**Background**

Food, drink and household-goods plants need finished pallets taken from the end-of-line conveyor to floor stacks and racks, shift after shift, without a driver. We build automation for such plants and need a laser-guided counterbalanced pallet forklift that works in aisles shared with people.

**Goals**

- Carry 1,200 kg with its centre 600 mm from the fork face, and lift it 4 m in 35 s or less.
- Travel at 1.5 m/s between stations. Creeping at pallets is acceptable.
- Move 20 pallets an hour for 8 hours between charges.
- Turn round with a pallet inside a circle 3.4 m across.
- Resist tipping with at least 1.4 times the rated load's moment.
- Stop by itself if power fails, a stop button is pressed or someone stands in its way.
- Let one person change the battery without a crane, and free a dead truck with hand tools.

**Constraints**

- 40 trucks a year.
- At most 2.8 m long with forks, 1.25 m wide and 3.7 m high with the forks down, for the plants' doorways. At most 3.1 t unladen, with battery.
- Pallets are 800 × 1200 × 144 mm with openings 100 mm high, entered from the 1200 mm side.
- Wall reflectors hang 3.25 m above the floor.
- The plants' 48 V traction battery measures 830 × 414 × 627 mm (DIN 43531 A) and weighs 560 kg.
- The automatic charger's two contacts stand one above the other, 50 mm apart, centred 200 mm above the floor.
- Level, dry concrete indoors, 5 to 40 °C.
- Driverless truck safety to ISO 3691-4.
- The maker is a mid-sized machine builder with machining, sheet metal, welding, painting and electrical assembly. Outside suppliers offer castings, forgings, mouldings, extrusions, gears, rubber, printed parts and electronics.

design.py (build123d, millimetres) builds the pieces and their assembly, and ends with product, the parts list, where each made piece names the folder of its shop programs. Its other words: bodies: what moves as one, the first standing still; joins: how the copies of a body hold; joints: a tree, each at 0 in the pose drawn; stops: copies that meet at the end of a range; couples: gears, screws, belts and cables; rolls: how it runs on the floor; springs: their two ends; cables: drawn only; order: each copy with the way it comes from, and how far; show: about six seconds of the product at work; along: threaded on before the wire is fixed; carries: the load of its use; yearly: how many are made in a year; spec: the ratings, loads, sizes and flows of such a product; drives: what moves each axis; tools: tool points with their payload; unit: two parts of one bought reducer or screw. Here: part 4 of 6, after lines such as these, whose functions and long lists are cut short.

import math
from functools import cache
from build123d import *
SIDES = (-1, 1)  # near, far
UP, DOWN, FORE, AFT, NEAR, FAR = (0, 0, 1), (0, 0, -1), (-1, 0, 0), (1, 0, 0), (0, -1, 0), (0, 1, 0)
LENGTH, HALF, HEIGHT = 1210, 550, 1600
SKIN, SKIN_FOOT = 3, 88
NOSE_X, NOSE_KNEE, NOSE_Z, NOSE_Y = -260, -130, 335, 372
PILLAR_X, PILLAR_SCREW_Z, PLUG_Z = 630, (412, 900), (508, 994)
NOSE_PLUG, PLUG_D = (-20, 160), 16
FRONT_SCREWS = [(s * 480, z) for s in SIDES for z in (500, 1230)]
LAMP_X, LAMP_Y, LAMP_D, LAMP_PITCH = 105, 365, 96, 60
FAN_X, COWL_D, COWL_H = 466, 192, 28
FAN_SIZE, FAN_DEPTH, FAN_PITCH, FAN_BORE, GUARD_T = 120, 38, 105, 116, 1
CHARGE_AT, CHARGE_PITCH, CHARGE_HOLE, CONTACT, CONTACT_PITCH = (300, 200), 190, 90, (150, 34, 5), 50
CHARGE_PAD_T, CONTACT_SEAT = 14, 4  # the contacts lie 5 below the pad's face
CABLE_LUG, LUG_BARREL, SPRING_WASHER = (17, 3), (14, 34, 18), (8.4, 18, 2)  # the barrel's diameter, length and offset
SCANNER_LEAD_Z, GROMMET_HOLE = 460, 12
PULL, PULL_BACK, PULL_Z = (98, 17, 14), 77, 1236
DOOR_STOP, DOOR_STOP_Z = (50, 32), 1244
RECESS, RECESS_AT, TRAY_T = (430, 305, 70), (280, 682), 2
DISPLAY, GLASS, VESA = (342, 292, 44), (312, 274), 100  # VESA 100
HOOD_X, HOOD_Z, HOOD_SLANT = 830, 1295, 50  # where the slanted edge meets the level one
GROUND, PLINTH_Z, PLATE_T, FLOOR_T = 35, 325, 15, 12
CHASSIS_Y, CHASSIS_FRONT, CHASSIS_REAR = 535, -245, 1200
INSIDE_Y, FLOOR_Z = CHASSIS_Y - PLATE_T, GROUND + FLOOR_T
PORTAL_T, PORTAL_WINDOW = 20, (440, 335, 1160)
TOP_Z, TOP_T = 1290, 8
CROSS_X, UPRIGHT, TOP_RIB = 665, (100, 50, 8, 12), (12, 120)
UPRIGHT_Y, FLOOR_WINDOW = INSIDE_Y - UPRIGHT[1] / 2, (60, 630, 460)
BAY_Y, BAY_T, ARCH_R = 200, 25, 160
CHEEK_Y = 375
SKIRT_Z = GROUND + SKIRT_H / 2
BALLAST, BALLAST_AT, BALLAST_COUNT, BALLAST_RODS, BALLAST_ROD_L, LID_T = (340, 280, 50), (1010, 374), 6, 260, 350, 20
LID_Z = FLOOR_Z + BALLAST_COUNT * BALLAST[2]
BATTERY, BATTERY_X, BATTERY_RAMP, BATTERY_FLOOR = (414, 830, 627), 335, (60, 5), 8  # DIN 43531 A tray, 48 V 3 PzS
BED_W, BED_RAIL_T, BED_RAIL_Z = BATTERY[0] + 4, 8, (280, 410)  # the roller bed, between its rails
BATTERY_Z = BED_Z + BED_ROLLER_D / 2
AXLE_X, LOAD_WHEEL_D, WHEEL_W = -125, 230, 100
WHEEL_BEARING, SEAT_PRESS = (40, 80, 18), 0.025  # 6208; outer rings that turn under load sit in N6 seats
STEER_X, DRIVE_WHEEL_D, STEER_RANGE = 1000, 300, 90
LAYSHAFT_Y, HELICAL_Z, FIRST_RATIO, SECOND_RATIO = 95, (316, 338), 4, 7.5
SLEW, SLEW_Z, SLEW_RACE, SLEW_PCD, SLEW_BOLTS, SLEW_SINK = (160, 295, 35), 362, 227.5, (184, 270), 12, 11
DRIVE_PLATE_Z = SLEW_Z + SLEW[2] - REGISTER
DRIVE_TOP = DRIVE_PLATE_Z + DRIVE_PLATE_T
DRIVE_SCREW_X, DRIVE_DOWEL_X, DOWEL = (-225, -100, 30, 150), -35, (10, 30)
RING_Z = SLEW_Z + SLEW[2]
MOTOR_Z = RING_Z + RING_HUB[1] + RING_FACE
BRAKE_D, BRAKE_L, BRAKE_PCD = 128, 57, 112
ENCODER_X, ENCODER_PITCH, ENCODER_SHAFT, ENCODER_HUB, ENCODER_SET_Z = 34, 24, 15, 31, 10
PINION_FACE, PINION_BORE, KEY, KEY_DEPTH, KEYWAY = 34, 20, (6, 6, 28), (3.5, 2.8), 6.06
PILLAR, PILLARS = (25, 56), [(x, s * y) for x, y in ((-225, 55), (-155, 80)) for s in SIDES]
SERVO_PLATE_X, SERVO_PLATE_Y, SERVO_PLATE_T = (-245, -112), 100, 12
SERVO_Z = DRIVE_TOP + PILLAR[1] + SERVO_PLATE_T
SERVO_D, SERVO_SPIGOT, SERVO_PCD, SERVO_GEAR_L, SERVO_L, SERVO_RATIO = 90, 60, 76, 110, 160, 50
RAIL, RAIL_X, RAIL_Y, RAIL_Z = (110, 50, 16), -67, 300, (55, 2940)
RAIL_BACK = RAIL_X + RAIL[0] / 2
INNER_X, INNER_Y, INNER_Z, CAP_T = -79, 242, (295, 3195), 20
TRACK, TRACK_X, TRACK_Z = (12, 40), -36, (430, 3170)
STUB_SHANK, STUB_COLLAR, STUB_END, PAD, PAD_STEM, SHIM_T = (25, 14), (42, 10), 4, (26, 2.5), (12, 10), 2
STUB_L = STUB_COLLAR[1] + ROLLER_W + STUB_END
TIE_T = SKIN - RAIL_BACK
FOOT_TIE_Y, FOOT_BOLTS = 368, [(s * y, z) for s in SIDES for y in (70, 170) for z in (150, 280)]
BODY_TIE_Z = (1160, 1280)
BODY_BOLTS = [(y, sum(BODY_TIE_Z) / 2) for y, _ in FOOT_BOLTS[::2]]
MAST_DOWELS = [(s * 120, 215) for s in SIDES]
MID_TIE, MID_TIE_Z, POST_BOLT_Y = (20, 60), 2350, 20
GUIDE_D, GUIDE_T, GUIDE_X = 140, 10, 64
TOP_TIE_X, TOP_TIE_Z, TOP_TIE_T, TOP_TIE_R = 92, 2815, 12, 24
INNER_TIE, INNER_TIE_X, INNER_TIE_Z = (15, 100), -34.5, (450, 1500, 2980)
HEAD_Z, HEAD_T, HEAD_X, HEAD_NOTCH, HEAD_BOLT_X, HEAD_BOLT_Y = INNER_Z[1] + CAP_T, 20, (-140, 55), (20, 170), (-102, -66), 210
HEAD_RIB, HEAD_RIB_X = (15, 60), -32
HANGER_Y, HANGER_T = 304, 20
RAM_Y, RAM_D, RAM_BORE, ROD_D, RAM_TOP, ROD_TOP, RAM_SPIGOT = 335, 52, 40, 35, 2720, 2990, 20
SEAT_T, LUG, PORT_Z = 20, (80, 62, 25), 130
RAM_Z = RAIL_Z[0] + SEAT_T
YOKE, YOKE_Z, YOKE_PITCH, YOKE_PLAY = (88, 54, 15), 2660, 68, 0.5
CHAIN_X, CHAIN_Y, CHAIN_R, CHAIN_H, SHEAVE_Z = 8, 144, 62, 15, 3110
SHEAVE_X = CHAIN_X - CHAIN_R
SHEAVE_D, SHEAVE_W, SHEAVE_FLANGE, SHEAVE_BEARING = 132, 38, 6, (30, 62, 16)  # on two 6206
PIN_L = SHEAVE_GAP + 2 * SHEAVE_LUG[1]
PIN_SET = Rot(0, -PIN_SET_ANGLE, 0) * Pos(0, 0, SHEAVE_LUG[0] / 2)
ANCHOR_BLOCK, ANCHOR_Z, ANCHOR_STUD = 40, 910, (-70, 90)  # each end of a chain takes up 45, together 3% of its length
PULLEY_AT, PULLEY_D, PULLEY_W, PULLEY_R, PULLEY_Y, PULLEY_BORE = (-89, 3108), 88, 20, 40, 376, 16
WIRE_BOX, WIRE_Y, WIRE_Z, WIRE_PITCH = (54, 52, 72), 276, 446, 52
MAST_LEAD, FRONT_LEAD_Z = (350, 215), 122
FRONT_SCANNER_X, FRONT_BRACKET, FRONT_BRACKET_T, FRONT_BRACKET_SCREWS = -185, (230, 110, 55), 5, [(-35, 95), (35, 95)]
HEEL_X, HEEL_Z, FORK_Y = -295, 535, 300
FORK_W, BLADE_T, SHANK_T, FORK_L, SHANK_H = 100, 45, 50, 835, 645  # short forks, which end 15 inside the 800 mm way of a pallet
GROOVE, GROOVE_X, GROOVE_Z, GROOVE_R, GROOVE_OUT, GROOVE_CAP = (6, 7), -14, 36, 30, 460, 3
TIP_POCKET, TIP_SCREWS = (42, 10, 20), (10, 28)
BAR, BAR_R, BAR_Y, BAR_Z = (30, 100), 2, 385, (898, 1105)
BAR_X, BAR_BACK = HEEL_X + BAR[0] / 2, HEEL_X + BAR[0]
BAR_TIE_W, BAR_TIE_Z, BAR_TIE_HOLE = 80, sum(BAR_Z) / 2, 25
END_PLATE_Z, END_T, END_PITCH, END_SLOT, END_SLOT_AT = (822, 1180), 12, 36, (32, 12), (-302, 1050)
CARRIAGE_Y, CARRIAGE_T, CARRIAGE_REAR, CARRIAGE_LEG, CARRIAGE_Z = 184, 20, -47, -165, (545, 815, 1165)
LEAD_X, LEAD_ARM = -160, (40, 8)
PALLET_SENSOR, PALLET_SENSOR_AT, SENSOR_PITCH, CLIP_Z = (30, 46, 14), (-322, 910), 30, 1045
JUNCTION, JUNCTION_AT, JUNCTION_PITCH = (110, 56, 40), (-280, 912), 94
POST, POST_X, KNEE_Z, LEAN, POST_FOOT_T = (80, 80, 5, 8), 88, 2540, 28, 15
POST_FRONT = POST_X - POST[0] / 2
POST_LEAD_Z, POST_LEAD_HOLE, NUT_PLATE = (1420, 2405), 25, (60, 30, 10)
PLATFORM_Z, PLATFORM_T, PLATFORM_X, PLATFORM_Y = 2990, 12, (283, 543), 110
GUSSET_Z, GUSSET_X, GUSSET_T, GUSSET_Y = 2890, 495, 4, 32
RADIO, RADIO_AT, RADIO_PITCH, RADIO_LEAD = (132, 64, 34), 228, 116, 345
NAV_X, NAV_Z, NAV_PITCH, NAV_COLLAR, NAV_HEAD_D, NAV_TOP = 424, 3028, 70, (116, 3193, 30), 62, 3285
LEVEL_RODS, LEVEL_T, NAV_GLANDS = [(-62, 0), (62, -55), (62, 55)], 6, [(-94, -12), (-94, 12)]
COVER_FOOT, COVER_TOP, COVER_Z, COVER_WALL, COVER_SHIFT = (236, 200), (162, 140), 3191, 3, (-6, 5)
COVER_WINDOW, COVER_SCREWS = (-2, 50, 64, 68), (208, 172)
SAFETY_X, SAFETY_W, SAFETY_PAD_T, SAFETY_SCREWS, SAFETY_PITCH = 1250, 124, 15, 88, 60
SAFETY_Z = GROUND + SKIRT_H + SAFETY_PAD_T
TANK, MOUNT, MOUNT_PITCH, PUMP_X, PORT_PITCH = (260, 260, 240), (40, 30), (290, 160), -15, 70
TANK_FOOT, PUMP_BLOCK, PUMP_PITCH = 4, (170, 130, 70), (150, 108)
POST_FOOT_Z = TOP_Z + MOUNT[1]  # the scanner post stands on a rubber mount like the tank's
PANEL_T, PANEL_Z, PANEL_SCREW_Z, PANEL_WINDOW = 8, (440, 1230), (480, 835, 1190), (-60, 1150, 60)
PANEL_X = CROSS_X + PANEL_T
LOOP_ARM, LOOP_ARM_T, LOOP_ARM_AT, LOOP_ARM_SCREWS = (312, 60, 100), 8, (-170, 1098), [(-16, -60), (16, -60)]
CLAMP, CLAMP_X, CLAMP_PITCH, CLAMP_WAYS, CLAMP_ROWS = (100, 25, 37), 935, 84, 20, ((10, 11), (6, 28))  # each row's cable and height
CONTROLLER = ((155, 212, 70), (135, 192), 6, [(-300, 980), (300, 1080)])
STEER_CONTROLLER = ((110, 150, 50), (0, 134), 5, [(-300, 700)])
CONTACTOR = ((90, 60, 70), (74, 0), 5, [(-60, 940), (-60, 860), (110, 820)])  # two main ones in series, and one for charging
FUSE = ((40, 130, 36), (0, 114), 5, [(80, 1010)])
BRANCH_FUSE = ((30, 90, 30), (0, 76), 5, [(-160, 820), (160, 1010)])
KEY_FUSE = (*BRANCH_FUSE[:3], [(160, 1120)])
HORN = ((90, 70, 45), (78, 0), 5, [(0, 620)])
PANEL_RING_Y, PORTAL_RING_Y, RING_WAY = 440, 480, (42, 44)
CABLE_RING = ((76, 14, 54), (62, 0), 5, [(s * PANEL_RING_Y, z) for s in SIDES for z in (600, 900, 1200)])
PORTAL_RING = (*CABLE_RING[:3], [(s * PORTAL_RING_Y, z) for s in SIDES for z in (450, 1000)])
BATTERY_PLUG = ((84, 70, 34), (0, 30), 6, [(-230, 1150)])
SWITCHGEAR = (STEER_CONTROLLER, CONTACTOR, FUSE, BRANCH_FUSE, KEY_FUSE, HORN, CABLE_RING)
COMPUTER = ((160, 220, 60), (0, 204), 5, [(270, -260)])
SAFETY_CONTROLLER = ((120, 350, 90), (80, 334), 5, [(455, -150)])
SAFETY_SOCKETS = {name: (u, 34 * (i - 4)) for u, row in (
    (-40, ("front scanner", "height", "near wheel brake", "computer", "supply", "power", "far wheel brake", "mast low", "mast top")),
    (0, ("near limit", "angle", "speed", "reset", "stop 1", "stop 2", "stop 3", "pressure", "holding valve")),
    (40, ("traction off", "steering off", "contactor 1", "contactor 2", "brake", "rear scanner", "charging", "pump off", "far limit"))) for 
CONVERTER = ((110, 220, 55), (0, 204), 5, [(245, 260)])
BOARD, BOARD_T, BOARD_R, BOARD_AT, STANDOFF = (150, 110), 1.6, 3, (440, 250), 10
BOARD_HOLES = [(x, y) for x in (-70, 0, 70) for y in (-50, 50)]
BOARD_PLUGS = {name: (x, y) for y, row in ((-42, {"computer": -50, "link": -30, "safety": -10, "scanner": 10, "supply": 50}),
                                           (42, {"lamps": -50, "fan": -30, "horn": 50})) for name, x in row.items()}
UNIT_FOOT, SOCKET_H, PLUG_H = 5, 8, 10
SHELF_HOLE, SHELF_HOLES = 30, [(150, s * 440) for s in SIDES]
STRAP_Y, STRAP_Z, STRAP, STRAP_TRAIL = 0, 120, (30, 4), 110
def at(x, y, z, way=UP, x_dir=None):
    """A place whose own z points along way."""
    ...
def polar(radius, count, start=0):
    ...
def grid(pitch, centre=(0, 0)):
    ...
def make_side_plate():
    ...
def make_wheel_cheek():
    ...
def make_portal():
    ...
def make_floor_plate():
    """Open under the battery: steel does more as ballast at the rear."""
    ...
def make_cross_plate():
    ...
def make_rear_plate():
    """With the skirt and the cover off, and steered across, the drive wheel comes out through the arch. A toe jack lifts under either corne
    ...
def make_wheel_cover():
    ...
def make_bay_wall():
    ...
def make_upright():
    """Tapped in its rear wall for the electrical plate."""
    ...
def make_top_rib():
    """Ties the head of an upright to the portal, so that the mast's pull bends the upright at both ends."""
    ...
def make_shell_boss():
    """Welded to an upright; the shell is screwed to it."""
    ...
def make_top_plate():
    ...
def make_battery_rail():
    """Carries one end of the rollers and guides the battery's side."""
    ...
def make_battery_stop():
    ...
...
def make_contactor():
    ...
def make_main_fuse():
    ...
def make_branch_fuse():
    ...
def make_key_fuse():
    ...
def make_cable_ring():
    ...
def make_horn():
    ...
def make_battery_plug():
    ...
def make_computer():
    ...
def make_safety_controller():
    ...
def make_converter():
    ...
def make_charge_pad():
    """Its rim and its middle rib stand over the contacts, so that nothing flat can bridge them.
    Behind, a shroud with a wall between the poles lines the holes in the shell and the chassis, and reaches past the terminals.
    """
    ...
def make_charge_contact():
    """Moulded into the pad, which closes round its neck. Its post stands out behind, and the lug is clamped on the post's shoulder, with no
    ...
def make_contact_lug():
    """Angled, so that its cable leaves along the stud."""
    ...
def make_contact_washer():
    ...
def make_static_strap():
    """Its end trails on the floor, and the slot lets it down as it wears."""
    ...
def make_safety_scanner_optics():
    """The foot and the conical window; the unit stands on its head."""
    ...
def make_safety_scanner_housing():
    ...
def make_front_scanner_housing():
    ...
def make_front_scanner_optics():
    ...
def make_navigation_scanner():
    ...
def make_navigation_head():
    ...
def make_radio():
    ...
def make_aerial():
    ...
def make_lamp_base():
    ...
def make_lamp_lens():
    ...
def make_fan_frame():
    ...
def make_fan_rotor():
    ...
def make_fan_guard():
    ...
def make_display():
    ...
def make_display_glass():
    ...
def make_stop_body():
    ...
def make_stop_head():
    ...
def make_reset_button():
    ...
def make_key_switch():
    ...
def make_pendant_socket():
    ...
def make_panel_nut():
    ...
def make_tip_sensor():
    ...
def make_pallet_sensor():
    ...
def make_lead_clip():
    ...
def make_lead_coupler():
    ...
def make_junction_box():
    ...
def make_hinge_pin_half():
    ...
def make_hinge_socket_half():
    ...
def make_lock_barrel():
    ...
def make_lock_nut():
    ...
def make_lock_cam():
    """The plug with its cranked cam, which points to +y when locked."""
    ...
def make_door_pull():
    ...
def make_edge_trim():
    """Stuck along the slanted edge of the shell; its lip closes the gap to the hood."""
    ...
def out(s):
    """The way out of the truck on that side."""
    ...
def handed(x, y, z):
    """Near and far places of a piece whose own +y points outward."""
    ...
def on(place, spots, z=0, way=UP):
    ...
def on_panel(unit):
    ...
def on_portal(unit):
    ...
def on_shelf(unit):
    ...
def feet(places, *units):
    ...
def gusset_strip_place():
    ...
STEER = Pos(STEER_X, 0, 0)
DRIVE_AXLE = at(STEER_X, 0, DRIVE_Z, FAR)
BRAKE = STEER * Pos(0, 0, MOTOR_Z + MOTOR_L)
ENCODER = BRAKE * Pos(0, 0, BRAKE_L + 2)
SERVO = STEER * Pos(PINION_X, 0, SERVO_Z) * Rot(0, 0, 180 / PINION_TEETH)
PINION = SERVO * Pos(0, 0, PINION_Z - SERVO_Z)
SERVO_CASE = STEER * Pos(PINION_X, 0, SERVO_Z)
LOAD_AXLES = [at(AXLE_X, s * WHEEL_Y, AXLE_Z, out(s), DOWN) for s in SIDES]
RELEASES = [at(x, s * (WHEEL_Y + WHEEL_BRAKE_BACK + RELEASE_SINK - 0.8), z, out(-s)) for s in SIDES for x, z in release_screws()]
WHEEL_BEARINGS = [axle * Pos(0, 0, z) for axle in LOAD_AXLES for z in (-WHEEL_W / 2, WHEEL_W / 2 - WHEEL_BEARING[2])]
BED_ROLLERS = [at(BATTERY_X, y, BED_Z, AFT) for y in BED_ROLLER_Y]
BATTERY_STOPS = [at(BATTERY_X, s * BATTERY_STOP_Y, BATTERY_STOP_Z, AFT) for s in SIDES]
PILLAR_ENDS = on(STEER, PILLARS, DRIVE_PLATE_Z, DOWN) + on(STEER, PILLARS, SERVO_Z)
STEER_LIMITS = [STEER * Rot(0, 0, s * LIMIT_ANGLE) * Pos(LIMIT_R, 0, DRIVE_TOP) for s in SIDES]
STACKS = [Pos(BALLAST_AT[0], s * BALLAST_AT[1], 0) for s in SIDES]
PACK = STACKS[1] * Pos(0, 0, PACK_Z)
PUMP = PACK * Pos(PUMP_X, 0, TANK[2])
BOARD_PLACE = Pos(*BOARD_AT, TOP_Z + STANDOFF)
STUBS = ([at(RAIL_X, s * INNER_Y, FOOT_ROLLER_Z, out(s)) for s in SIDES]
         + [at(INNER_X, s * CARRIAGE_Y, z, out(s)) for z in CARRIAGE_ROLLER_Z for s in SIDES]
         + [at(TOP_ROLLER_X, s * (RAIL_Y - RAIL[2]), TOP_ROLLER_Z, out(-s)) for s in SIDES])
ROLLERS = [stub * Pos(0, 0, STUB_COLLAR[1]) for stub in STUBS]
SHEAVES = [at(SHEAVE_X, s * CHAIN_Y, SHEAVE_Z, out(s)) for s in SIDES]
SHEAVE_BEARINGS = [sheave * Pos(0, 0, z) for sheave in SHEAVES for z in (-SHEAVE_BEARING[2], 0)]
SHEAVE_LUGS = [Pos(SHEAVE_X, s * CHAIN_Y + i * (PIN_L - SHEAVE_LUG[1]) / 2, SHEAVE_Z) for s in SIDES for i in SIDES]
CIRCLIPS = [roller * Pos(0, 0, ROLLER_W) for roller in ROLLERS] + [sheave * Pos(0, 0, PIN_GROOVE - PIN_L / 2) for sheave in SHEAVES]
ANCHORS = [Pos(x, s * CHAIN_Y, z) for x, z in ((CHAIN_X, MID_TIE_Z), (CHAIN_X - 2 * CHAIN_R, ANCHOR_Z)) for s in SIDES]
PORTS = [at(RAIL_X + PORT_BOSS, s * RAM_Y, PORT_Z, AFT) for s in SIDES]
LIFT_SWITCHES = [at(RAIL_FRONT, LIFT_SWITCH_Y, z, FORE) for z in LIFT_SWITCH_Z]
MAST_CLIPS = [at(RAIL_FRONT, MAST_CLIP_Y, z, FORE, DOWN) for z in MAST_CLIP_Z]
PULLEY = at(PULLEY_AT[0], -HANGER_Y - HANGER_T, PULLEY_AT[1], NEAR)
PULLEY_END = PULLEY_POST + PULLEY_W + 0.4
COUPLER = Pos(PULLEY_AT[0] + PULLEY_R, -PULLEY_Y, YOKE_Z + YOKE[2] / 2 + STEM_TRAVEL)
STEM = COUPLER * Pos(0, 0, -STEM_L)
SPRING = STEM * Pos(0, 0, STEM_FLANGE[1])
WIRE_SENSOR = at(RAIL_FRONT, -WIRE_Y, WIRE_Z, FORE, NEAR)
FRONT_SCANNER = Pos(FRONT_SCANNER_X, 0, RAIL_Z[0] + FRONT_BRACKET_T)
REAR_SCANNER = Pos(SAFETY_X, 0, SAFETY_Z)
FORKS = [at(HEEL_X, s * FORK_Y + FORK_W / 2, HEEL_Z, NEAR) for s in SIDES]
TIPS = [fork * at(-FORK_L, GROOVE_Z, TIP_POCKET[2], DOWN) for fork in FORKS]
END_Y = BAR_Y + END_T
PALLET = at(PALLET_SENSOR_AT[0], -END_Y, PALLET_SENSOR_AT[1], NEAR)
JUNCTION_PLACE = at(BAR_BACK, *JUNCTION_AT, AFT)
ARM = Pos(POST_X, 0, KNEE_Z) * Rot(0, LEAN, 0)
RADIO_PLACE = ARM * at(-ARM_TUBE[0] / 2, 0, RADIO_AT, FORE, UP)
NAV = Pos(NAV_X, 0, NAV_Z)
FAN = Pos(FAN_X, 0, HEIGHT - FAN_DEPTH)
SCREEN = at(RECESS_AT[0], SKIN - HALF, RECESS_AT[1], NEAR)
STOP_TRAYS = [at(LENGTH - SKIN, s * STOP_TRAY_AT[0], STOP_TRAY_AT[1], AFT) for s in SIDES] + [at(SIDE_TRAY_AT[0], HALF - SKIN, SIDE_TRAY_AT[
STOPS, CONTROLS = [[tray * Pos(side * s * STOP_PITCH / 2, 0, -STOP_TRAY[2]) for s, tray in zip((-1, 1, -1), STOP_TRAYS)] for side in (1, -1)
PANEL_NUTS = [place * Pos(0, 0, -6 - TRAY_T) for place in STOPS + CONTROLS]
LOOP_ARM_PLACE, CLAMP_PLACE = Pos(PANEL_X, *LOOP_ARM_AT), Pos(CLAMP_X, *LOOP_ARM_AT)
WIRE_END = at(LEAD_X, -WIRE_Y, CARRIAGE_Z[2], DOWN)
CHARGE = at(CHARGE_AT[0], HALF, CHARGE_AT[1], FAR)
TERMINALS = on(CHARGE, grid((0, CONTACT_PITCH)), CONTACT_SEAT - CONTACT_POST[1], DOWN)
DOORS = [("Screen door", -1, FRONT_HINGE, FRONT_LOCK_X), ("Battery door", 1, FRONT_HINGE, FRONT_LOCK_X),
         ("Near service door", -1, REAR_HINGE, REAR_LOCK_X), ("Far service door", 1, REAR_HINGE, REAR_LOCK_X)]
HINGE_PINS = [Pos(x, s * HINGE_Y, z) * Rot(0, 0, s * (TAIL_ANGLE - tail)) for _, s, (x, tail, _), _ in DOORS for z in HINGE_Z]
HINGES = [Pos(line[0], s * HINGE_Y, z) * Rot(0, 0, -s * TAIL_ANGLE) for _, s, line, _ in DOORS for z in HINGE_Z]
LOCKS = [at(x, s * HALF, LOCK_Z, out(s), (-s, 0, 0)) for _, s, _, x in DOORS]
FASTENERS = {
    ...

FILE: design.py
    "Panel screw": ("ISO7380 M5x16", [at(PANEL_X, s * UPRIGHT_Y, z, AFT) for s in SIDES for z in PANEL_SCREW_Z]),
    "Controller screw": ("ISO4762 M6x12", feet(on_panel, CONTROLLER)),
    "Switchgear screw": ("ISO4762 M5x12", feet(on_panel, *SWITCHGEAR)),
    "Portal ring screw": ("ISO4762 M5x12", feet(on_portal, PORTAL_RING)),
    "Loop arm screw": ("ISO4762 M6x16", [LOOP_ARM_PLACE * at(LOOP_ARM_T, y, z, AFT) for y, z in LOOP_ARM_SCREWS]),
    "Clamp screw": ("ISO4762 M6x45", on(CLAMP_PLACE, grid((CLAMP_PITCH, 0)), CLAMP[2])),
    "Plug screw": ("ISO4762 M6x40", on(on_panel(BATTERY_PLUG)[0], grid(BATTERY_PLUG[1]), BATTERY_PLUG[0][2])),
    "Shelf screw": ("ISO4762 M5x12", feet(on_shelf, COMPUTER, SAFETY_CONTROLLER, CONVERTER)),
    "Board screw": ("ISO7045 M3x6", on(BOARD_PLACE, BOARD_HOLES, BOARD_T)),
    "Shell screw": ("ISO7380 M10x16", [at(PILLAR_X, s * HALF, z, out(s)) for s in SIDES for z in PILLAR_SCREW_Z]),
    "Front panel screw": ("ISO7380 M8x16", [at(0, y, z, FORE) for y, z in FRONT_SCREWS]),
    "Lamp screw": ("ISO4762 M5x16", [at(x, y, HEIGHT - SKIN, DOWN) for x, y in lamp_screws()]),
    "Fan screw": ("TAPPING 4.2x55", on(FAN, grid((FAN_PITCH, FAN_PITCH)), -GUARD_T, DOWN)),
    "Clinch nut": ("CLINCH M6", on(CHARGE, grid((CHARGE_PITCH, 0)), -SKIN, DOWN) + [at(x, y, HEIGHT - SKIN, DOWN) for x, y in hatch_screws()]),
    "Hatch screw": ("ISO7380 M6x12", [Pos(x, y, HEIGHT + SKIN) for x, y in hatch_screws()]),
    "Charge pad screw": ("ISO10642 M6x25", on(CHARGE, grid((CHARGE_PITCH, 0)), CHARGE_PAD_T)),
    "Contact nut": ("ISO4032 M8", [terminal * Pos(0, 0, CABLE_LUG[1] + SPRING_WASHER[2]) for terminal in TERMINALS]),
    "Hood screw": ("TAPPING 4.8x13", [at(x, y, HOOD_Z - SKIN, DOWN) for x, y in hood_screws()]),
    "Display screw": ("ISO7380 M4x10", on(SCREEN, grid((VESA, VESA)), -RECESS[2] - TRAY_T, DOWN)),
    "Rear scanner screw": ("ISO10642 M6x25", on(REAR_SCANNER, grid((0, SAFETY_PITCH)), -SAFETY_PAD_T, DOWN)),
    "Scanner pad screw": ("ISO4762 M8x25", [Pos(x, y, SAFETY_Z) for x, y in safety_screws()]),
    "Mast bolt": ("ISO4017 M16x35", [at(RAIL_BACK, y, z, FORE) for y, z in FOOT_BOLTS + BODY_BOLTS]),
    "Mast dowel": ("ISO2338 10x30", [at(SKIN - DOWEL[1] / 2, y, z, AFT) for y, z in MAST_DOWELS]),
    "Ram set screw": ("ISO4026 M8x30", [at(RAIL_X - LUG[0] / 2, s * RAM_Y, z, FORE) for z in (RAM_Z - SEAT_T / 2, ROD_TOP + LUG[2] / 2) for s in SIDES]),
    "Yoke screw": ("ISO4762 M6x70", [at(RAIL_X + i * YOKE_PITCH / 2, s * (RAM_Y + YOKE[1]), YOKE_Z, out(s)) for s in SIDES for i in SIDES]),
    "Head screw": ("ISO4762 M12x40", [Pos(x, s * HEAD_BOLT_Y, HEAD_Z + HEAD_T) for s in SIDES for x in HEAD_BOLT_X]),
    "Pin set screw": ("ISO4026 M6x20", [lug * PIN_SET for lug in SHEAVE_LUGS]),
    "Pulley screw": ("ISO4762 M8x80", [PULLEY * Pos(0, 0, PULLEY_END + 2)]),
    "Anchor lock nut": ("ISO4032 M16", [anchor * at(0, 0, MID_TIE[1] / 2 + NUTS[16][1], DOWN) for anchor in ANCHORS]),

    "Anchor nut": ("ISO4032 M16", [anchor * at(0, 0, -MID_TIE[1] / 2, DOWN) for anchor in ANCHORS]),
    "Anchor jam nut": ("ISO4035 M16", [anchor * at(0, 0, -MID_TIE[1] / 2 - NUTS[16][1], DOWN) for anchor in ANCHORS]),
    "Height sensor screw": ("ISO4762 M5x30", on(WIRE_SENSOR, grid((0, WIRE_PITCH), (RAIL_Y - 10 - WIRE_Y, 0)), 20)),
    "Bracket screw": ("ISO7380 M8x16", [at(RAIL_BACK - FRONT_BRACKET_T, y, z, FORE) for y, z in FRONT_BRACKET_SCREWS]),
    "Front scanner screw": ("ISO7380 M6x12", on(FRONT_SCANNER, grid((0, SAFETY_PITCH)), -FRONT_BRACKET_T, DOWN)),
    "End plate screw": ("ISO10642 M10x30", [at(x, s * END_Y, z, out(s)) for s in SIDES for x, z in grid((0, END_PITCH), (BAR_X, BAR_TIE_Z))]),
    "Tip sensor screw": ("ISO4762 M3x16", [tip * Pos(x, 0, TIP_POCKET[2] - 9) for tip in TIPS for x in TIP_SCREWS]),
    "Pallet sensor screw": ("ISO7380 M4x20", on(PALLET, grid((0, SENSOR_PITCH)), PALLET_SENSOR[2])),
    "Junction screw": ("ISO4762 M5x20", on(JUNCTION_PLACE, grid((JUNCTION_PITCH, 0)), 12)),
    "Post foot screw": ("ISO4762 M8x16", [at(POST_X, 0, TOP_Z - TOP_T, DOWN)]),
    "Post screw": ("ISO4762 M10x35", [at(POST_FRONT - MID_TIE[0], s * POST_BOLT_Y, MID_TIE_Z, FORE) for s in SIDES]),
    "Radio screw": ("ISO4762 M5x20", on(RADIO_PLACE, grid((RADIO_PITCH, 0)), 12)),
    "Levelling rod": ("ROD M6x50", on(Pos(NAV_X, 0, PLATFORM_Z), LEVEL_RODS, 50)),
    "Levelling nut": ("ISO4032 M6", on(NAV, LEVEL_RODS, -LEVEL_T - NUTS[6][1])),
    "Levelling lock nut": ("ISO4032 M6", on(NAV, LEVEL_RODS)),
    "Navigation screw": ("ISO4762 M6x16", on(NAV, grid((NAV_PITCH, NAV_PITCH)), -LEVEL_T, DOWN)),
    "Cover screw": ("TAPPING 4.2x25", on(Pos(NAV_X, 0, PLATFORM_Z), grid(COVER_SCREWS, (COVER_SHIFT[0], 0)), 0, DOWN)),
}


def fitted(name):
    standard, places = FASTENERS[name]
    return [place * make_fastener(standard) for place in places]


def each(piece, places):
    return [place * piece for place in places]


def pair(piece, x, y, z):
    return [Pos(x, s * y, z) * piece for s in SIDES]


if __name__ == "__main__":
    assembly = Compound(children=[
        Pos(0, 0, GROUND) * make_floor_plate(),  # Floor plate-1
        Pos(SKIN, 0, 0) * make_portal(),  # Portal-1
        *pair(make_side_plate(), 0, CHASSIS_Y - PLATE_T / 2, 0),  # Side plate
        *pair(make_wheel_cheek(), 0, CHEEK_Y + PLATE_T / 2, 0),  # Wheel cheek
        Pos(CROSS_X, 0, 0) * make_cross_plate(),  # Cross plate-1
        Pos(CHASSIS_REAR - PLATE_T, 0, 0) * make_rear_plate(),  # Rear plate-1
        *pair(make_bay_wall(), STEER_X, BAY_Y + BAY_T / 2, 0),  # Bay wall
        *pair(make_upright(), CROSS_X - UPRIGHT[0] / 2, UPRIGHT_Y, FLOOR_Z),  # Upright
        *pair(make_top_rib(), SKIN + PORTAL_T, UPRIGHT_Y, TOP_Z - TOP_T),  # Top rib
        *each(make_shell_boss(), [at(PILLAR_X, s * INSIDE_Y, z, out(s)) for s in SIDES for z in PILLAR_SCREW_Z]),  # Shell boss
        Pos(0, 0, TOP_Z - TOP_T) * make_top_plate(),  # Top plate-1
        *each(make_shelf_grommet(), [Pos(x, y, TOP_Z) for x, y in SHELF_HOLES]),  # Shelf grommet
        *each(make_battery_rail(), [Pos(BATTERY_X + s * (BED_W + BED_RAIL_T) / 2, 0, 0) for s in SIDES]),  # Battery rail
        *each(make_battery_roller_axle(), BED_ROLLERS),  # Battery roller axle
        *each(make_battery_roller(), BED_ROLLERS),  # Battery roller
        *each(make_battery_stop(), BATTERY_STOPS),  # Battery stop
        Pos(CHASSIS_REAR, 0, 0) * make_wheel_cover(),  # Wheel cover-1
        *each(make_skirt_rail(), handed(0, CHASSIS_Y, SKIRT_Z)),  # Skirt rail
        Pos(0, 0, SKIRT_Z) * make_rear_skirt(),  # Rear skirt-1
        *each(make_ballast_plate(), [stack * Pos(0, 0, FLOOR_Z + i * BALLAST[2]) for i in range(BALLAST_COUNT) for stack in STACKS]),  # Ballast plate
        *pair(make_ballast_lid(), *BALLAST_AT, LID_Z),  # Ballast lid
        Pos(CROSS_X + PLATE_T, STRAP_Y, 0) * make_static_strap(),  # Static strap-1

        *each(make_load_axle(), LOAD_AXLES),  # Load axle
        *each(make_wheel_spacer(), [axle * Pos(0, 0, WHEEL_W / 2) for axle in LOAD_AXLES]),  # Wheel spacer
        *each(make_wheel_brake_body(), LOAD_AXLES),  # Wheel brake body
        *each(make_wheel_brake_disc(), LOAD_AXLES),  # Wheel brake disc
        *each(make_release_screw(), RELEASES),  # Release screw
        *each(make_hub_spacer(), [axle * Pos(0, 0, WHEEL_BEARING[2] - WHEEL_W / 2) for axle in LOAD_AXLES]),  # Hub spacer
        *each(make_load_wheel(), LOAD_AXLES),  # Load wheel
        *each(make_load_tread(), LOAD_AXLES),  # Load tread
        *each(make_wheel_bearing_inner(), WHEEL_BEARINGS),  # Wheel bearing inner
        *each(make_wheel_bearing_outer(), WHEEL_BEARINGS),  # Wheel bearing outer

        STEER * Pos(0, 0, DRIVE_PLATE_Z) * make_drive_plate(),  # Drive plate-1
        STEER * Pos(0, 0, SLEW_Z) * make_slewing_outer(),  # Slewing outer-1
        STEER * Pos(0, 0, SLEW_Z) * make_slewing_inner(),  # Slewing inner-1
        STEER * Pos(0, 0, RING_Z) * make_ring_gear(),  # Ring gear-1
        STEER * make_gearbox_case(),  # Gearbox case-1
        STEER * make_gearbox_input(),  # Gearbox input-1
        STEER * Pos(0, LAYSHAFT_Y, 0) * make_gearbox_layshaft(),  # Gearbox layshaft-1
        DRIVE_AXLE * make_gearbox_output(),  # Gearbox output-1
        DRIVE_AXLE * make_drive_wheel(),  # Drive wheel-1
        DRIVE_AXLE * make_drive_tread(),  # Drive tread-1
        STEER * Pos(0, 0, MOTOR_Z) * make_traction_stator(),  # Traction stator-1
        STEER * Pos(0, 0, MOTOR_Z) * make_traction_rotor(),  # Traction rotor-1
        BRAKE * make_brake_body(),  # Brake body-1
        BRAKE * make_brake_disc(),  # Brake disc-1
        ENCODER * make_encoder_ring(),  # Encoder ring-1
        BRAKE * Pos(ENCODER_X, 0, BRAKE_L) * make_encoder_reader(),  # Encoder reader-1
        *each(make_limit_sensor(), STEER_LIMITS + LIFT_SWITCHES),  # Limit sensor
        *each(make_servo_pillar(), on(STEER, PILLARS, DRIVE_TOP)),  # Servo pillar
        *each(make_pillar_washer(), PILLAR_ENDS),  # Pillar washer
        STEER * Pos(0, 0, SERVO_Z - SERVO_PLATE_T) * make_servo_plate(),  # Servo plate-1
        SERVO_CASE * make_steering_gearbox(),  # Steering gearbox-1
        SERVO * make_steering_output(),  # Steering output-1
        SERVO_CASE * Pos(0, 0, SERVO_GEAR_L) * make_steering_stator(),  # Steering stator-1
        SERVO_CASE * Pos(0, 0, SERVO_GEAR_L) * make_steering_rotor(),  # Steering rotor-1
        PINION * make_steering_pinion(),  # Steering pinion-1
        PINION * at(PINION_BORE / 2 - KEY_DEPTH[0], 0, PINION_FACE / 2, AFT, UP) * make_pinion_key(),  # Pinion key-1
        PINION * Pos(0, 0, -3) * make_pinion_washer(),  # Pinion washer-1

        *each(make_rubber_mount(), [*on(PACK, grid(MOUNT_PITCH), -MOUNT[1]), at(POST_X, 0, POST_FOOT_Z, DOWN)]),  # Rubber mount
        PACK * make_oil_tank(),  # Oil tank-1
        PUMP * make_pump_block(),  # Pump block-1
        PUMP * Pos(0, 0, PUMP_BLOCK[2]) * make_pump_motor(),  # Pump motor-1
        Pos(BATTERY_X, 0, BATTERY_Z) * make_battery_tray(),  # Battery tray-1
        Pos(BATTERY_X, 0, BATTERY_Z) * make_battery_cells(),  # Battery cells-1
        Pos(CROSS_X, 0, 0) * make_electrical_plate(),  # Electrical plate-1
        *each(make_motor_controller(), on_panel(CONTROLLER)),  # Motor controller
        *each(make_steering_controller(), on_panel(STEER_CONTROLLER)),  # Steering controller
        *each(make_contactor(), on_panel(CONTACTOR)),  # Contactor
        *each(make_main_fuse(), on_panel(FUSE)),  # Main fuse
        *each(make_branch_fuse(), on_panel(BRANCH_FUSE)),  # Branch fuse
        *each(make_key_fuse(), on_panel(KEY_FUSE)),  # Key fuse
        *each(make_cable_ring(), on_panel(CABLE_RING) + on_portal(PORTAL_RING)),  # Cable ring
        *each(make_horn(), on_panel(HORN)),  # Horn
        *each(make_battery_plug(), on_panel(BATTERY_PLUG)),  # Battery plug
        at(PANEL_X, *PANEL_WINDOW[:2], AFT) * make_panel_grommet(),  # Panel grommet-1
        LOOP_ARM_PLACE * make_loop_arm(),  # Loop arm-1
        CLAMP_PLACE * make_cable_clamp(),  # Cable clamp-1
        *each(make_computer(), on_shelf(COMPUTER)),  # Computer
        *each(make_safety_controller(), on_shelf(SAFETY_CONTROLLER)),  # Safety controller
        *each(make_converter(), on_shelf(CONVERTER)),  # Converter
        *each(make_standoff(), on(BOARD_PLACE, BOARD_HOLES, -STANDOFF)),  # Standoff
        BOARD_PLACE * make_interface_board(),  # Interface board-1

        Pos(0, 0, 0) * make_near_side_panel(),  # Near side panel-1
        Pos(0, 0, 0) * make_far_side_panel(),  # Far side panel-1
        Pos(0, 0, 0) * make_front_panel(),  # Front panel-1
        Pos(0, 0, HEIGHT - SKIN) * make_deck(),  # Deck-1
        Pos(0, 0, HEIGHT) * make_deck_hatch(),  # Deck hatch-1
        Pos(LENGTH - SKIN, 0, 0) * make_rear_panel(),  # Rear panel-1
        Pos(0, -(HALF - SKIN + NOSE_Y) / 2, 0) * make_near_nose_cover(),  # Near nose cover-1
        Pos(0, (HALF - SKIN + NOSE_Y) / 2, 0) * make_far_nose_cover(),  # Far nose cover-1
        *each(make_stop_tray(), STOP_TRAYS),  # Stop tray
        *each(make_door_stop(), [Pos(x, s * (HALF - 1.5 * SKIN), DOOR_STOP_Z) for _, s, _, x in DOORS]),  # Door stop
        *each(make_hood_tab(), [Pos(x, y, HOOD_Z - SKIN) for x, y in hood_screws()]),  # Hood tab
        *each(make_hole_plug(), [at(x, s * HALF, z, out(s)) for s in SIDES for x, z in [(PILLAR_X, z) for z in PLUG_Z] + [NOSE_PLUG]]),  # Hole plug
        Pos(0, 0, 0) * make_hood(),  # Hood-1
        Pos(0, 0, HOOD_Z) * make_hood_rim(),  # Hood rim-1
        Pos(0, 0, 0) * make_edge_trim(),  # Edge trim-1
        *pair(make_lamp_base(), LAMP_X, LAMP_Y, HEIGHT),  # Lamp base
        *pair(make_lamp_lens(), LAMP_X, LAMP_Y, HEIGHT),  # Lamp lens
        FAN * make_fan_frame(),  # Fan frame-1
        FAN * make_fan_rotor(),  # Fan rotor-1
        FAN * make_fan_guard(),  # Fan guard-1
        Pos(FAN_X, 0, HEIGHT + SKIN) * make_fan_cowl(),  # Fan cowl-1
        *each(make_stop_body(), STOPS),  # Stop body
        *each(make_stop_head(), STOPS),  # Stop head
        CONTROLS[0] * make_reset_button(),  # Reset button-1
        CONTROLS[1] * make_pendant_socket(),  # Pendant socket-1
        CONTROLS[2] * make_key_switch(),  # Key switch-1
        *each(make_panel_nut(), PANEL_NUTS),  # Panel nut
        CHARGE * make_charge_pad(),  # Charge pad-1
        *each(make_charge_contact(), on(CHARGE, grid((0, CONTACT_PITCH)), CONTACT_SEAT)),  # Charge contact
        *each(make_contact_lug(), TERMINALS),  # Contact lug
        *each(make_contact_washer(), [terminal * Pos(0, 0, CABLE_LUG[1]) for terminal in TERMINALS]),  # Contact washer
        at(LENGTH, 0, SCANNER_LEAD_Z, AFT) * make_grommet(),  # Grommet-1
        REAR_SCANNER * Pos(0, 0, -SAFETY_PAD_T) * make_scanner_pad(),  # Scanner pad-1
        REAR_SCANNER * make_safety_scanner_optics(),  # Rear scanner optics-1
        REAR_SCANNER * make_safety_scanner_housing(),  # Rear scanner housing-1

        Pos(0, -HALF, 0) * make_screen_door(),  # Screen door-1
        Pos(0, HALF, 0) * make_battery_door(),  # Battery door-1
        Pos(0, -HALF, 0) * make_near_service_door(),  # Near service door-1
        Pos(0, HALF, 0) * make_far_service_door(),  # Far service door-1
        SCREEN * make_screen_tray(),  # Screen tray-1
        SCREEN * Pos(0, 0, -RECESS[2]) * make_display(),  # Display-1
        SCREEN * Pos(0, 0, DISPLAY[2] - RECESS[2] - 3) * make_display_glass(),  # Display glass-1
        *each(make_hinge_pin_half(), HINGE_PINS),  # Hinge pin half
        *each(make_hinge_socket_half(), HINGES),  # Hinge socket half
        *each(make_lock_barrel(), LOCKS),  # Lock barrel
        *each(make_lock_nut(), LOCKS),  # Lock nut
        *each(make_lock_cam(), LOCKS),  # Lock cam
        *each(make_door_pull(), [at(x - PULL_BACK, s * HALF, PULL_Z, out(s)) for _, s, _, x in DOORS]),  # Door pull

        Pos(RAIL_X, -RAIL_Y, RAIL_Z[0]) * make_near_outer_rail(),  # Near outer rail-1
        Pos(RAIL_X, RAIL_Y, RAIL_Z[0]) * make_far_outer_rail(),  # Far outer rail-1
        Pos(RAIL_BACK, 0, 0) * make_foot_tie(),  # Foot tie-1
        Pos(RAIL_BACK + TIE_T / 2, 0, sum(BODY_TIE_Z) / 2) * make_body_tie(),  # Body tie-1
        Pos(POST_FRONT - MID_TIE[0] / 2, 0, MID_TIE_Z) * make_middle_tie(),  # Middle tie-1
        *pair(make_tie_leg(), CHAIN_X, RAIL_Y - MID_TIE[0] / 2, MID_TIE_Z),  # Tie leg
        *pair(make_post_guide(), GUIDE_X, (POST[1] + GUIDE_T) / 2 + 1, MID_TIE_Z),  # Post guide
        Pos(0, 0, TOP_TIE_Z) * make_top_tie(),  # Top tie-1
        *each(make_ram_seat(), handed(RAIL_X, RAM_Y, RAM_Z - SEAT_T / 2)),  # Ram seat
        *each(make_ram_saddle(), handed(RAIL_X, RAM_Y, YOKE_Z)),  # Ram saddle
        *each(make_ram_yoke(), handed(RAIL_X, RAM_Y, YOKE_Z)),  # Ram yoke
        *pair(make_ram_barrel(), RAIL_X, RAM_Y, 0),  # Ram barrel
        *pair(make_ram_rod(), RAIL_X, RAM_Y, 0),  # Ram rod
        *each(make_port_adaptor(), PORTS),  # Port adaptor
        STEM * make_lead_stem(),  # Lead stem-1
        SPRING * make_lead_spring(),  # Lead spring-1
        COUPLER * make_lead_coupler(),  # Lead coupler-1
        WIRE_SENSOR * make_height_sensor(),  # Height sensor-1
        Pos(RAIL_BACK, 0, RAIL_Z[0]) * make_scanner_bracket(),  # Scanner bracket-1
        FRONT_SCANNER * make_front_scanner_housing(),  # Front scanner housing-1
        FRONT_SCANNER * make_front_scanner_optics(),  # Front scanner optics-1

        Pos(INNER_X, -INNER_Y, INNER_Z[0]) * make_near_inner_rail(),  # Near inner rail-1
        Pos(INNER_X, INNER_Y, INNER_Z[0]) * make_far_inner_rail(),  # Far inner rail-1
        *pair(make_track_bar(), TRACK_X, INNER_Y + TRACK[1] / 2, TRACK_Z[0]),  # Track bar
        *each(make_inner_tie(), [Pos(INNER_TIE_X, 0, z) for z in INNER_TIE_Z]),  # Inner tie
        *each(make_rail_cap(), [Pos(INNER_X, s * (INNER_Y - RAIL[1] / 2), HEAD_Z - CAP_T / 2) * Rot(90 + 90 * s, 0, 0) for s in SIDES]),  # Rail cap
        Pos(0, 0, HEAD_Z) * make_head_plate(),  # Head plate-1
        Pos(HEAD_RIB_X, 0, HEAD_Z + HEAD_T + HEAD_RIB[1] / 2) * make_head_rib(),  # Head rib-1
        *pair(make_hanger(), RAIL_X, HANGER_Y + HANGER_T / 2, 0),  # Hanger
        *pair(make_ram_lug(), RAIL_X, RAM_Y, ROD_TOP + LUG[2] / 2),  # Ram lug
        *each(make_sheave_lug(), SHEAVE_LUGS),  # Sheave lug
        *pair(make_chain_keeper(), SHEAVE_X, CHAIN_Y, SHEAVE_Z),  # Chain keeper
        *each(make_chain_sheave(), SHEAVES),  # Chain sheave
        *each(make_sheave_bearing_inner(), SHEAVE_BEARINGS),  # Sheave bearing inner
        *each(make_sheave_bearing_outer(), SHEAVE_BEARINGS),  # Sheave bearing outer
        *each(make_sheave_spacer(), [sheave * at(0, 0, i * SHEAVE_BEARING[2], (0, 0, i)) for sheave in SHEAVES for i in SIDES]),  # Sheave spacer
        *each(make_sheave_pin(), [sheave * Pos(0, 0, -PIN_L / 2) for sheave in SHEAVES]),  # Sheave pin
        Pos(PULLEY.position) * make_lead_keeper(),  # Lead keeper-1
        PULLEY * make_pulley_post(),  # Pulley post-1
        at(PULLEY_AT[0], -PULLEY_Y, PULLEY_AT[1], NEAR) * make_lead_pulley(),  # Lead pulley-1
        PULLEY * Pos(0, 0, PULLEY_END) * make_pulley_washer(),  # Pulley washer-1
        *each(make_roller_stub(), STUBS),  # Roller stub
        *each(make_pad_shim(), [stub * Pos(0, 0, STUB_L) for stub in STUBS]),  # Pad shim

        *each(make_thrust_pad(), [stub * Pos(0, 0, STUB_L + SHIM_T) for stub in STUBS]),  # Thrust pad
        *each(make_roller_inner(), ROLLERS[:6]),  # Roller inner
        *each(make_roller_tyre(), ROLLERS[:6]),  # Roller tyre
        *each(make_top_roller_inner(), ROLLERS[6:]),  # Top roller inner
        *each(make_top_roller_tyre(), ROLLERS[6:]),  # Top roller tyre
        *each(make_circlip(), CIRCLIPS),  # Circlip
        *each(make_anchor_block(), ANCHORS),  # Anchor block
        *each(make_chain_anchor(), ANCHORS),  # Chain anchor

        Pos(BAR_X, 0, BAR_Z[0]) * make_lower_bar(),  # Lower bar-1
        Pos(BAR_X, 0, BAR_Z[1]) * make_upper_bar(),  # Upper bar-1
        *each(make_bar_tie(), handed(BAR_X, BAR_Y - BAR_TIE_W / 2, BAR_TIE_Z)),  # Bar tie
        *pair(make_carriage_cheek(), 0, CARRIAGE_Y - CARRIAGE_T / 2, 0),  # Carriage cheek
        Pos(LEAD_X, 0, CARRIAGE_Z[2]) * make_lead_arm(),  # Lead arm-1
        WIRE_END * make_wire_end(),  # Wire end-1
        Pos(0, -END_Y, 0) * make_near_end_plate(),  # Near end plate-1
        Pos(0, END_Y, 0) * make_far_end_plate(),  # Far end plate-1
        *each(make_fork(), FORKS),  # Fork
        *pair(make_fork_lock_screw(), BAR_X, FORK_Y, BAR_Z[1] + BAR[1] / 2),  # Fork lock screw
        *each(make_tip_sensor(), TIPS),  # Tip sensor
        PALLET * make_pallet_sensor(),  # Pallet sensor-1
        *each(make_lead_clip(), [at(BAR_X, -END_Y, CLIP_Z, NEAR), *MAST_CLIPS]),  # Lead clip
        JUNCTION_PLACE * make_junction_box(),  # Junction box-1

        Pos(POST_X, 0, POST_FOOT_Z) * make_post_foot(),  # Post foot-1
        Pos(POST_X, 0, POST_FOOT_Z + POST_FOOT_T) * make_post(),  # Post-1
        at(POST_FRONT + POST[2], 0, MID_TIE_Z, AFT) * make_post_nut_plate(),  # Post nut plate-1
        ARM * make_scanner_arm(),  # Scanner arm-1
        *pair(make_gusset(), gusset_corners()[1][0], GUSSET_Y - GUSSET_T / 2, PLATFORM_Z),  # Gusset
        gusset_strip_place() * make_gusset_strip(),  # Gusset strip-1
        Pos(NAV_X, 0, PLATFORM_Z) * make_platform(),  # Platform-1
        NAV * Pos(0, 0, -LEVEL_T) * make_levelling_plate(),  # Levelling plate-1
        NAV * make_navigation_scanner(),  # Navigation scanner-1
        NAV * make_navigation_head(),  # Navigation head-1
        Pos(NAV_X, 0, PLATFORM_Z + PLATFORM_T) * make_scanner_cover(),  # Scanner cover-1
        *each(make_long_grommet(), [at(POST_FRONT, -POST_BOLT_Y, POST_LEAD_Z[1], FORE), RADIO_PLACE * Pos(RADIO_LEAD - RADIO_AT, 0, 0)]),  # Long grommet
        at(POST_FRONT + POST[0], 0, POST_LEAD_Z[0], AFT) * make_post_grommet(),  # Post grommet-1
        *each(make_cable_gland(), [*on(Pos(NAV_X, 0, PLATFORM_Z), NAV_GLANDS, PLATFORM_T), Pos(LEAD_X, -PULLEY_Y, CARRIAGE_Z[2] + LEAD_ARM[1])]),  # Cable gland
        RADIO_PLACE * make_radio(),  # Radio-1
        RADIO_PLACE * at(-RADIO[0] / 2, 18, 22, FORE) * make_aerial(),  # Aerial-1

        *fitted("Skirt screw"),  # Skirt screw
        *fitted("Rear skirt screw"),  # Rear skirt screw
        *fitted("Wheel cover screw"),  # Wheel cover screw
        *fitted("Battery roller screw"),  # Battery roller screw
        *fitted("Battery stop screw"),  # Battery stop screw
        *fitted("Axle screw"),  # Axle screw
        *fitted("Strap screw"),  # Strap screw
        *fitted("Ballast rod"),  # Ballast rod
        *fitted("Ballast washer"),  # Ballast washer
        *fitted("Ballast nut"),  # Ballast nut
        *fitted("Tank screw"),  # Tank screw
        *fitted("Tank seal"),  # Tank seal
        *fitted("Pump screw"),  # Pump screw
        *fitted("Slewing screw"),  # Slewing screw
        *fitted("Ring gear screw"),  # Ring gear screw
        *fitted("Striker screw"),  # Striker screw
        *fitted("Steering stop screw"),  # Steering stop screw
        *fitted("Limit sensor screw"),  # Limit sensor screw
        *fitted("Motor screw"),  # Motor screw
        *fitted("Brake screw"),  # Brake screw
        *fitted("Encoder screw"),  # Encoder screw
        *fitted("Encoder set screw"),  # Encoder set screw
        *fitted("Wheel bolt"),  # Wheel bolt
        *fitted("Servo screw"),  # Servo screw
        *fitted("Pinion screw"),  # Pinion screw
        *fitted("Pillar screw"),  # Pillar screw
        *fitted("Drive plate screw"),  # Drive plate screw
        *fitted("Drive plate dowel"),  # Drive plate dowel
        *fitted("Panel screw"),  # Panel screw
        *fitted("Controller screw"),  # Controller screw
        *fitted("Switchgear screw"),  # Switchgear screw
        *fitted("Portal ring screw"),  # Portal ring screw
        *fitted("Loop arm screw"),  # Loop arm screw
        *fitted("Clamp screw"),  # Clamp screw
        *fitted("Plug screw"),  # Plug screw
        *fitted("Shelf screw"),  # Shelf screw
        *fitted("Board screw"),  # Board screw
        *fitted("Shell screw"),  # Shell screw
        *fitted("Front panel screw"),  # Front panel screw
        *fitted("Lamp screw"),  # Lamp screw
        *fitted("Fan screw"),  # Fan screw
        *fitted("Clinch nut"),  # Clinch nut
        *fitted("Hatch screw"),  # Hatch screw
        *fitted("Charge pad screw"),  # Charge pad screw
        *fitted("Contact nut"),  # Contact nut
        *fitted("Hood screw"),  # Hood screw
        *fitted("Display screw"),  # Display screw
        *fitted("Rear scanner screw"),  # Rear scanner screw
        *fitted("Scanner pad screw"),  # Scanner pad screw
        *fitted("Mast bolt"),  # Mast bolt
        *fitted("Mast dowel"),  # Mast dowel
        *fitted("Ram set screw"),  # Ram set screw
        *fitted("Yoke screw"),  # Yoke screw
        *fitted("Head screw"),  # Head screw
        *fitted("Pin set screw"),  # Pin set screw
        *fitted("Pulley screw"),  # Pulley screw
        *fitted("Anchor lock nut"),  # Anchor lock nut
        *fitted("Anchor nut"),  # Anchor nut
        *fitted("Anchor jam nut"),  # Anchor jam nut
        *fitted("Height sensor screw"),  # Height sensor screw
        *fitted("Bracket screw"),  # Bracket screw
        *fitted("Front scanner screw"),  # Front scanner screw
        *fitted("End plate screw"),  # End plate screw
        *fitted("Tip sensor screw"),  # Tip sensor screw
        *fitted("Pallet sensor screw"),  # Pallet sensor screw
        *fitted("Junction screw"),  # Junction screw
        *fitted("Post foot screw"),  # Post foot screw
        *fitted("Post screw"),  # Post screw
        *fitted("Radio screw"),  # Radio screw
        *fitted("Levelling rod"),  # Levelling rod
        *fitted("Levelling nut"),  # Levelling nut
        *fitted("Levelling lock nut"),  # Levelling lock nut
        *fitted("Navigation screw"),  # Navigation screw
        *fitted("Cover screw"),  # Cover screw
    ])


# ---------------------------------------------------------------- Cables

def lead(d, finish, *way, r=None):
    """Straight runs with round corners. A body's name in the way carries the points that follow it."""
    body, corners = "frame", []
    for item in way:
        if isinstance(item, str):
            body = item
        else:
            corners.append((body, Vector(item)))
    runs = [b[1] - a[1] for a, b in zip(corners, corners[1:])]
    through = [(*corners[0], runs[0])]
    for i, (body, corner) in enumerate(corners[1:-1]):
        before, after = runs[i], runs[i + 1]
        room = min(before.length / (2 if i else 1), after.length / (2 if i < len(runs) - 2 else 1))
        back = min(room, max(d, (r or 4 * d) * math.tan(math.radians(before.get_angle(after) / 2))))
        through += [(body, corner - before.normalized() * back, before), (body, corner + after.normalized() * back, after)]
    through.append((*corners[-1], runs[-1]))
    through = [a for a, b in zip(through, through[1:] + [None]) if b is None or (a[1] - b[1]).length > 0.5]
    return {"d": d, "finish": finish, "through": [[body, [round(v, 1) for v in point], [round(v, 3) for v in run.normalized()]] for body, point, run in through]}


def point(place, x=0, y=0, z=0):
    return tuple((place * Pos(x, y, z)).position)


def rear(unit, u, v, x, copy=0):
    """A terminal on the electrical plate, and the corner at x behind it."""
    terminal = point(on_panel(unit)[copy], u, v, unit[0][2] + SOCKET_H)
    return [terminal, (x, *terminal[1:])]


def top(unit, u, v, z):
    """A socket on the top plate, and the corner at z above it."""
    socket = point(on_shelf(unit)[0], u, v, unit[0][2] + SOCKET_H)
    return [socket, (*socket[:2], z)]


def board(name, z, aside=0):
    plug = point(BOARD_PLACE * Pos(0, aside), *BOARD_PLUGS[name], BOARD_T + PLUG_H)
    return [plug, (*plug[:2], z)]


def to(end):
    return end[::-1]


def from_post(i, j, z):
    """Out of the post's lower hole, up to z; four leads share it."""
    y, low = 4 * i, POST_LEAD_Z[0] + 4 * j
    return [(POST_X + 5 * j, y, low), (POST_X + 100 - 10 * j, y, low), (POST_X + 160, 5 * y - 60, z)]


def up_post(i, j):
    return [point(ARM, 5 * j - 10, 5 * i, 60), (POST_X + 5 * j, 5 * i, KNEE_Z)]


def ring_way(face, middle, s, n):
    """The n-th place in the cable rings on that face and side, four to a row."""
    return face + 12 + 10 * (n // 4), s * (middle - 15 + 10 * (n % 4))


def level(n):
    """The height at which the n-th lead of a ring runs over the top plate."""
    return TOP_Z + 135 + 8 * n


def up_panel(s, n, *way):
    """The way, then into the rings on the electrical plate and up over the top plate."""
    (x, y), (behind, _, low) = ring_way(PANEL_X, PANEL_RING_Y, s, n), way[-1]
    return [*way, (behind, y, low), (x, y, low), (x, y, level(n))]


def up_portal(s, n, low):
    """Up through the rings behind the portal and the hole in the top plate."""
    x, y = ring_way(SKIN + PORTAL_T, PORTAL_RING_Y, s, n)
    u, v = polar(7, 4, 90)[min(n, 3)]
    hole = Vector(SHELF_HOLES[s > 0]) + Vector(u, -s * v)
    return [(x, y, low), (x, y, 1080), (hole.X, hole.Y, TOP_Z - 80), (hole.X, hole.Y, level(n + 4))]


def to_safety(name, d, finish, *way, r=None):
    """A lead that ends in that socket of the safety controller."""
    return lead(d, finish, *way, *to(top(SAFETY_CONTROLLER, *SAFETY_SOCKETS[name], way[-1][2])), r=r)


def off_turret(i, row, *way):
    """From the turret, in a loop and through the clamp on the arm."""
    x, z = CLAMP_X - CLAMP_WAYS * i, LOOP_ARM_AT[1] + CLAMP_ROWS[row][1]
    return ["turret", *way, "frame", (x, 25 * i + 10 + 60 * row, z + 40), (x, LOOP_ARM_AT[0] + 70, z), (x, 30 * i + CONTROLLER[3][0][0], z)]


def from_servo(u, v, y):
    return [point(SERVO_CASE, u, -62, SERVO_GEAR_L + v), point(SERVO_CASE, u, y, SERVO_GEAR_L + v)]


def round_ram(s, z):
    """Between the ram and the wheel cheek, and in through the foot of the mast."""
    return [(-130, s * 367, z), (-50, s * 367, z), (-22, s * MAST_LEAD[0], z), (60, s * MAST_LEAD[0], z), (60, s * 430, z + 70)]


def from_button(place, x, z):
    back = point(place, 0, 0, -45)
    return [back, (x, *back[1:]), (x, back[1], z)]


def from_side(place, y):
    back = point(place, 0, 0, -45)
    return [back, (back[0], y, back[2])]


def from_tip(fork):
    groove = [point(fork, x, y, GROOVE_CAP + GROOVE[1] / 2) for x, y in [(TIP_POCKET[0] - FORK_L - 4, GROOVE_Z), *groove_path()[1:3]]]
    return groove + [(JUNCTION_X, *groove[-1][1:])]


RED, BLACK, GREY, ORANGE, GREEN, VIOLET, YELLOW = (f"{colour} rubber" for colour in ("red", "black", "grey", "orange", "green", "purple", "yellow"))
CELL_Z, PLUG_X, (PLUG_Y, PLUG_MID) = BATTERY_Z + BATTERY[2] - 26, CROSS_X - 24, BATTERY_PLUG[3][0]
PLUG_END = PLUG_Y - BATTERY_PLUG[0][0]
JUNCTION_X, JUNCTION_TOP, JUNCTION_END = BAR_BACK + JUNCTION[2] / 2, JUNCTION_AT[1] + JUNCTION[1] / 2, JUNCTION_AT[0] - JUNCTION[0] / 2
MOTOR_BOX, PUMP_BOX, PORT = point(BRAKE, 102, 0, -10), point(PUMP, -98, 0, 310), point(PUMP, -PUMP_BLOCK[0] / 2 - 14, 0, PUMP_BLOCK[2] / 2)
UNDER_PANEL, CHAIN_TOP = (PLINTH_Z + PANEL_Z[0]) / 2, ANCHOR_STUD[1] + 90
LEAD_UP_X, LEAD_TOP, LEAD_LOOP_Z = PULLEY_AT[0] + PULLEY_R, PULLEY_AT[1] + PULLEY_R, YOKE_Z - 170
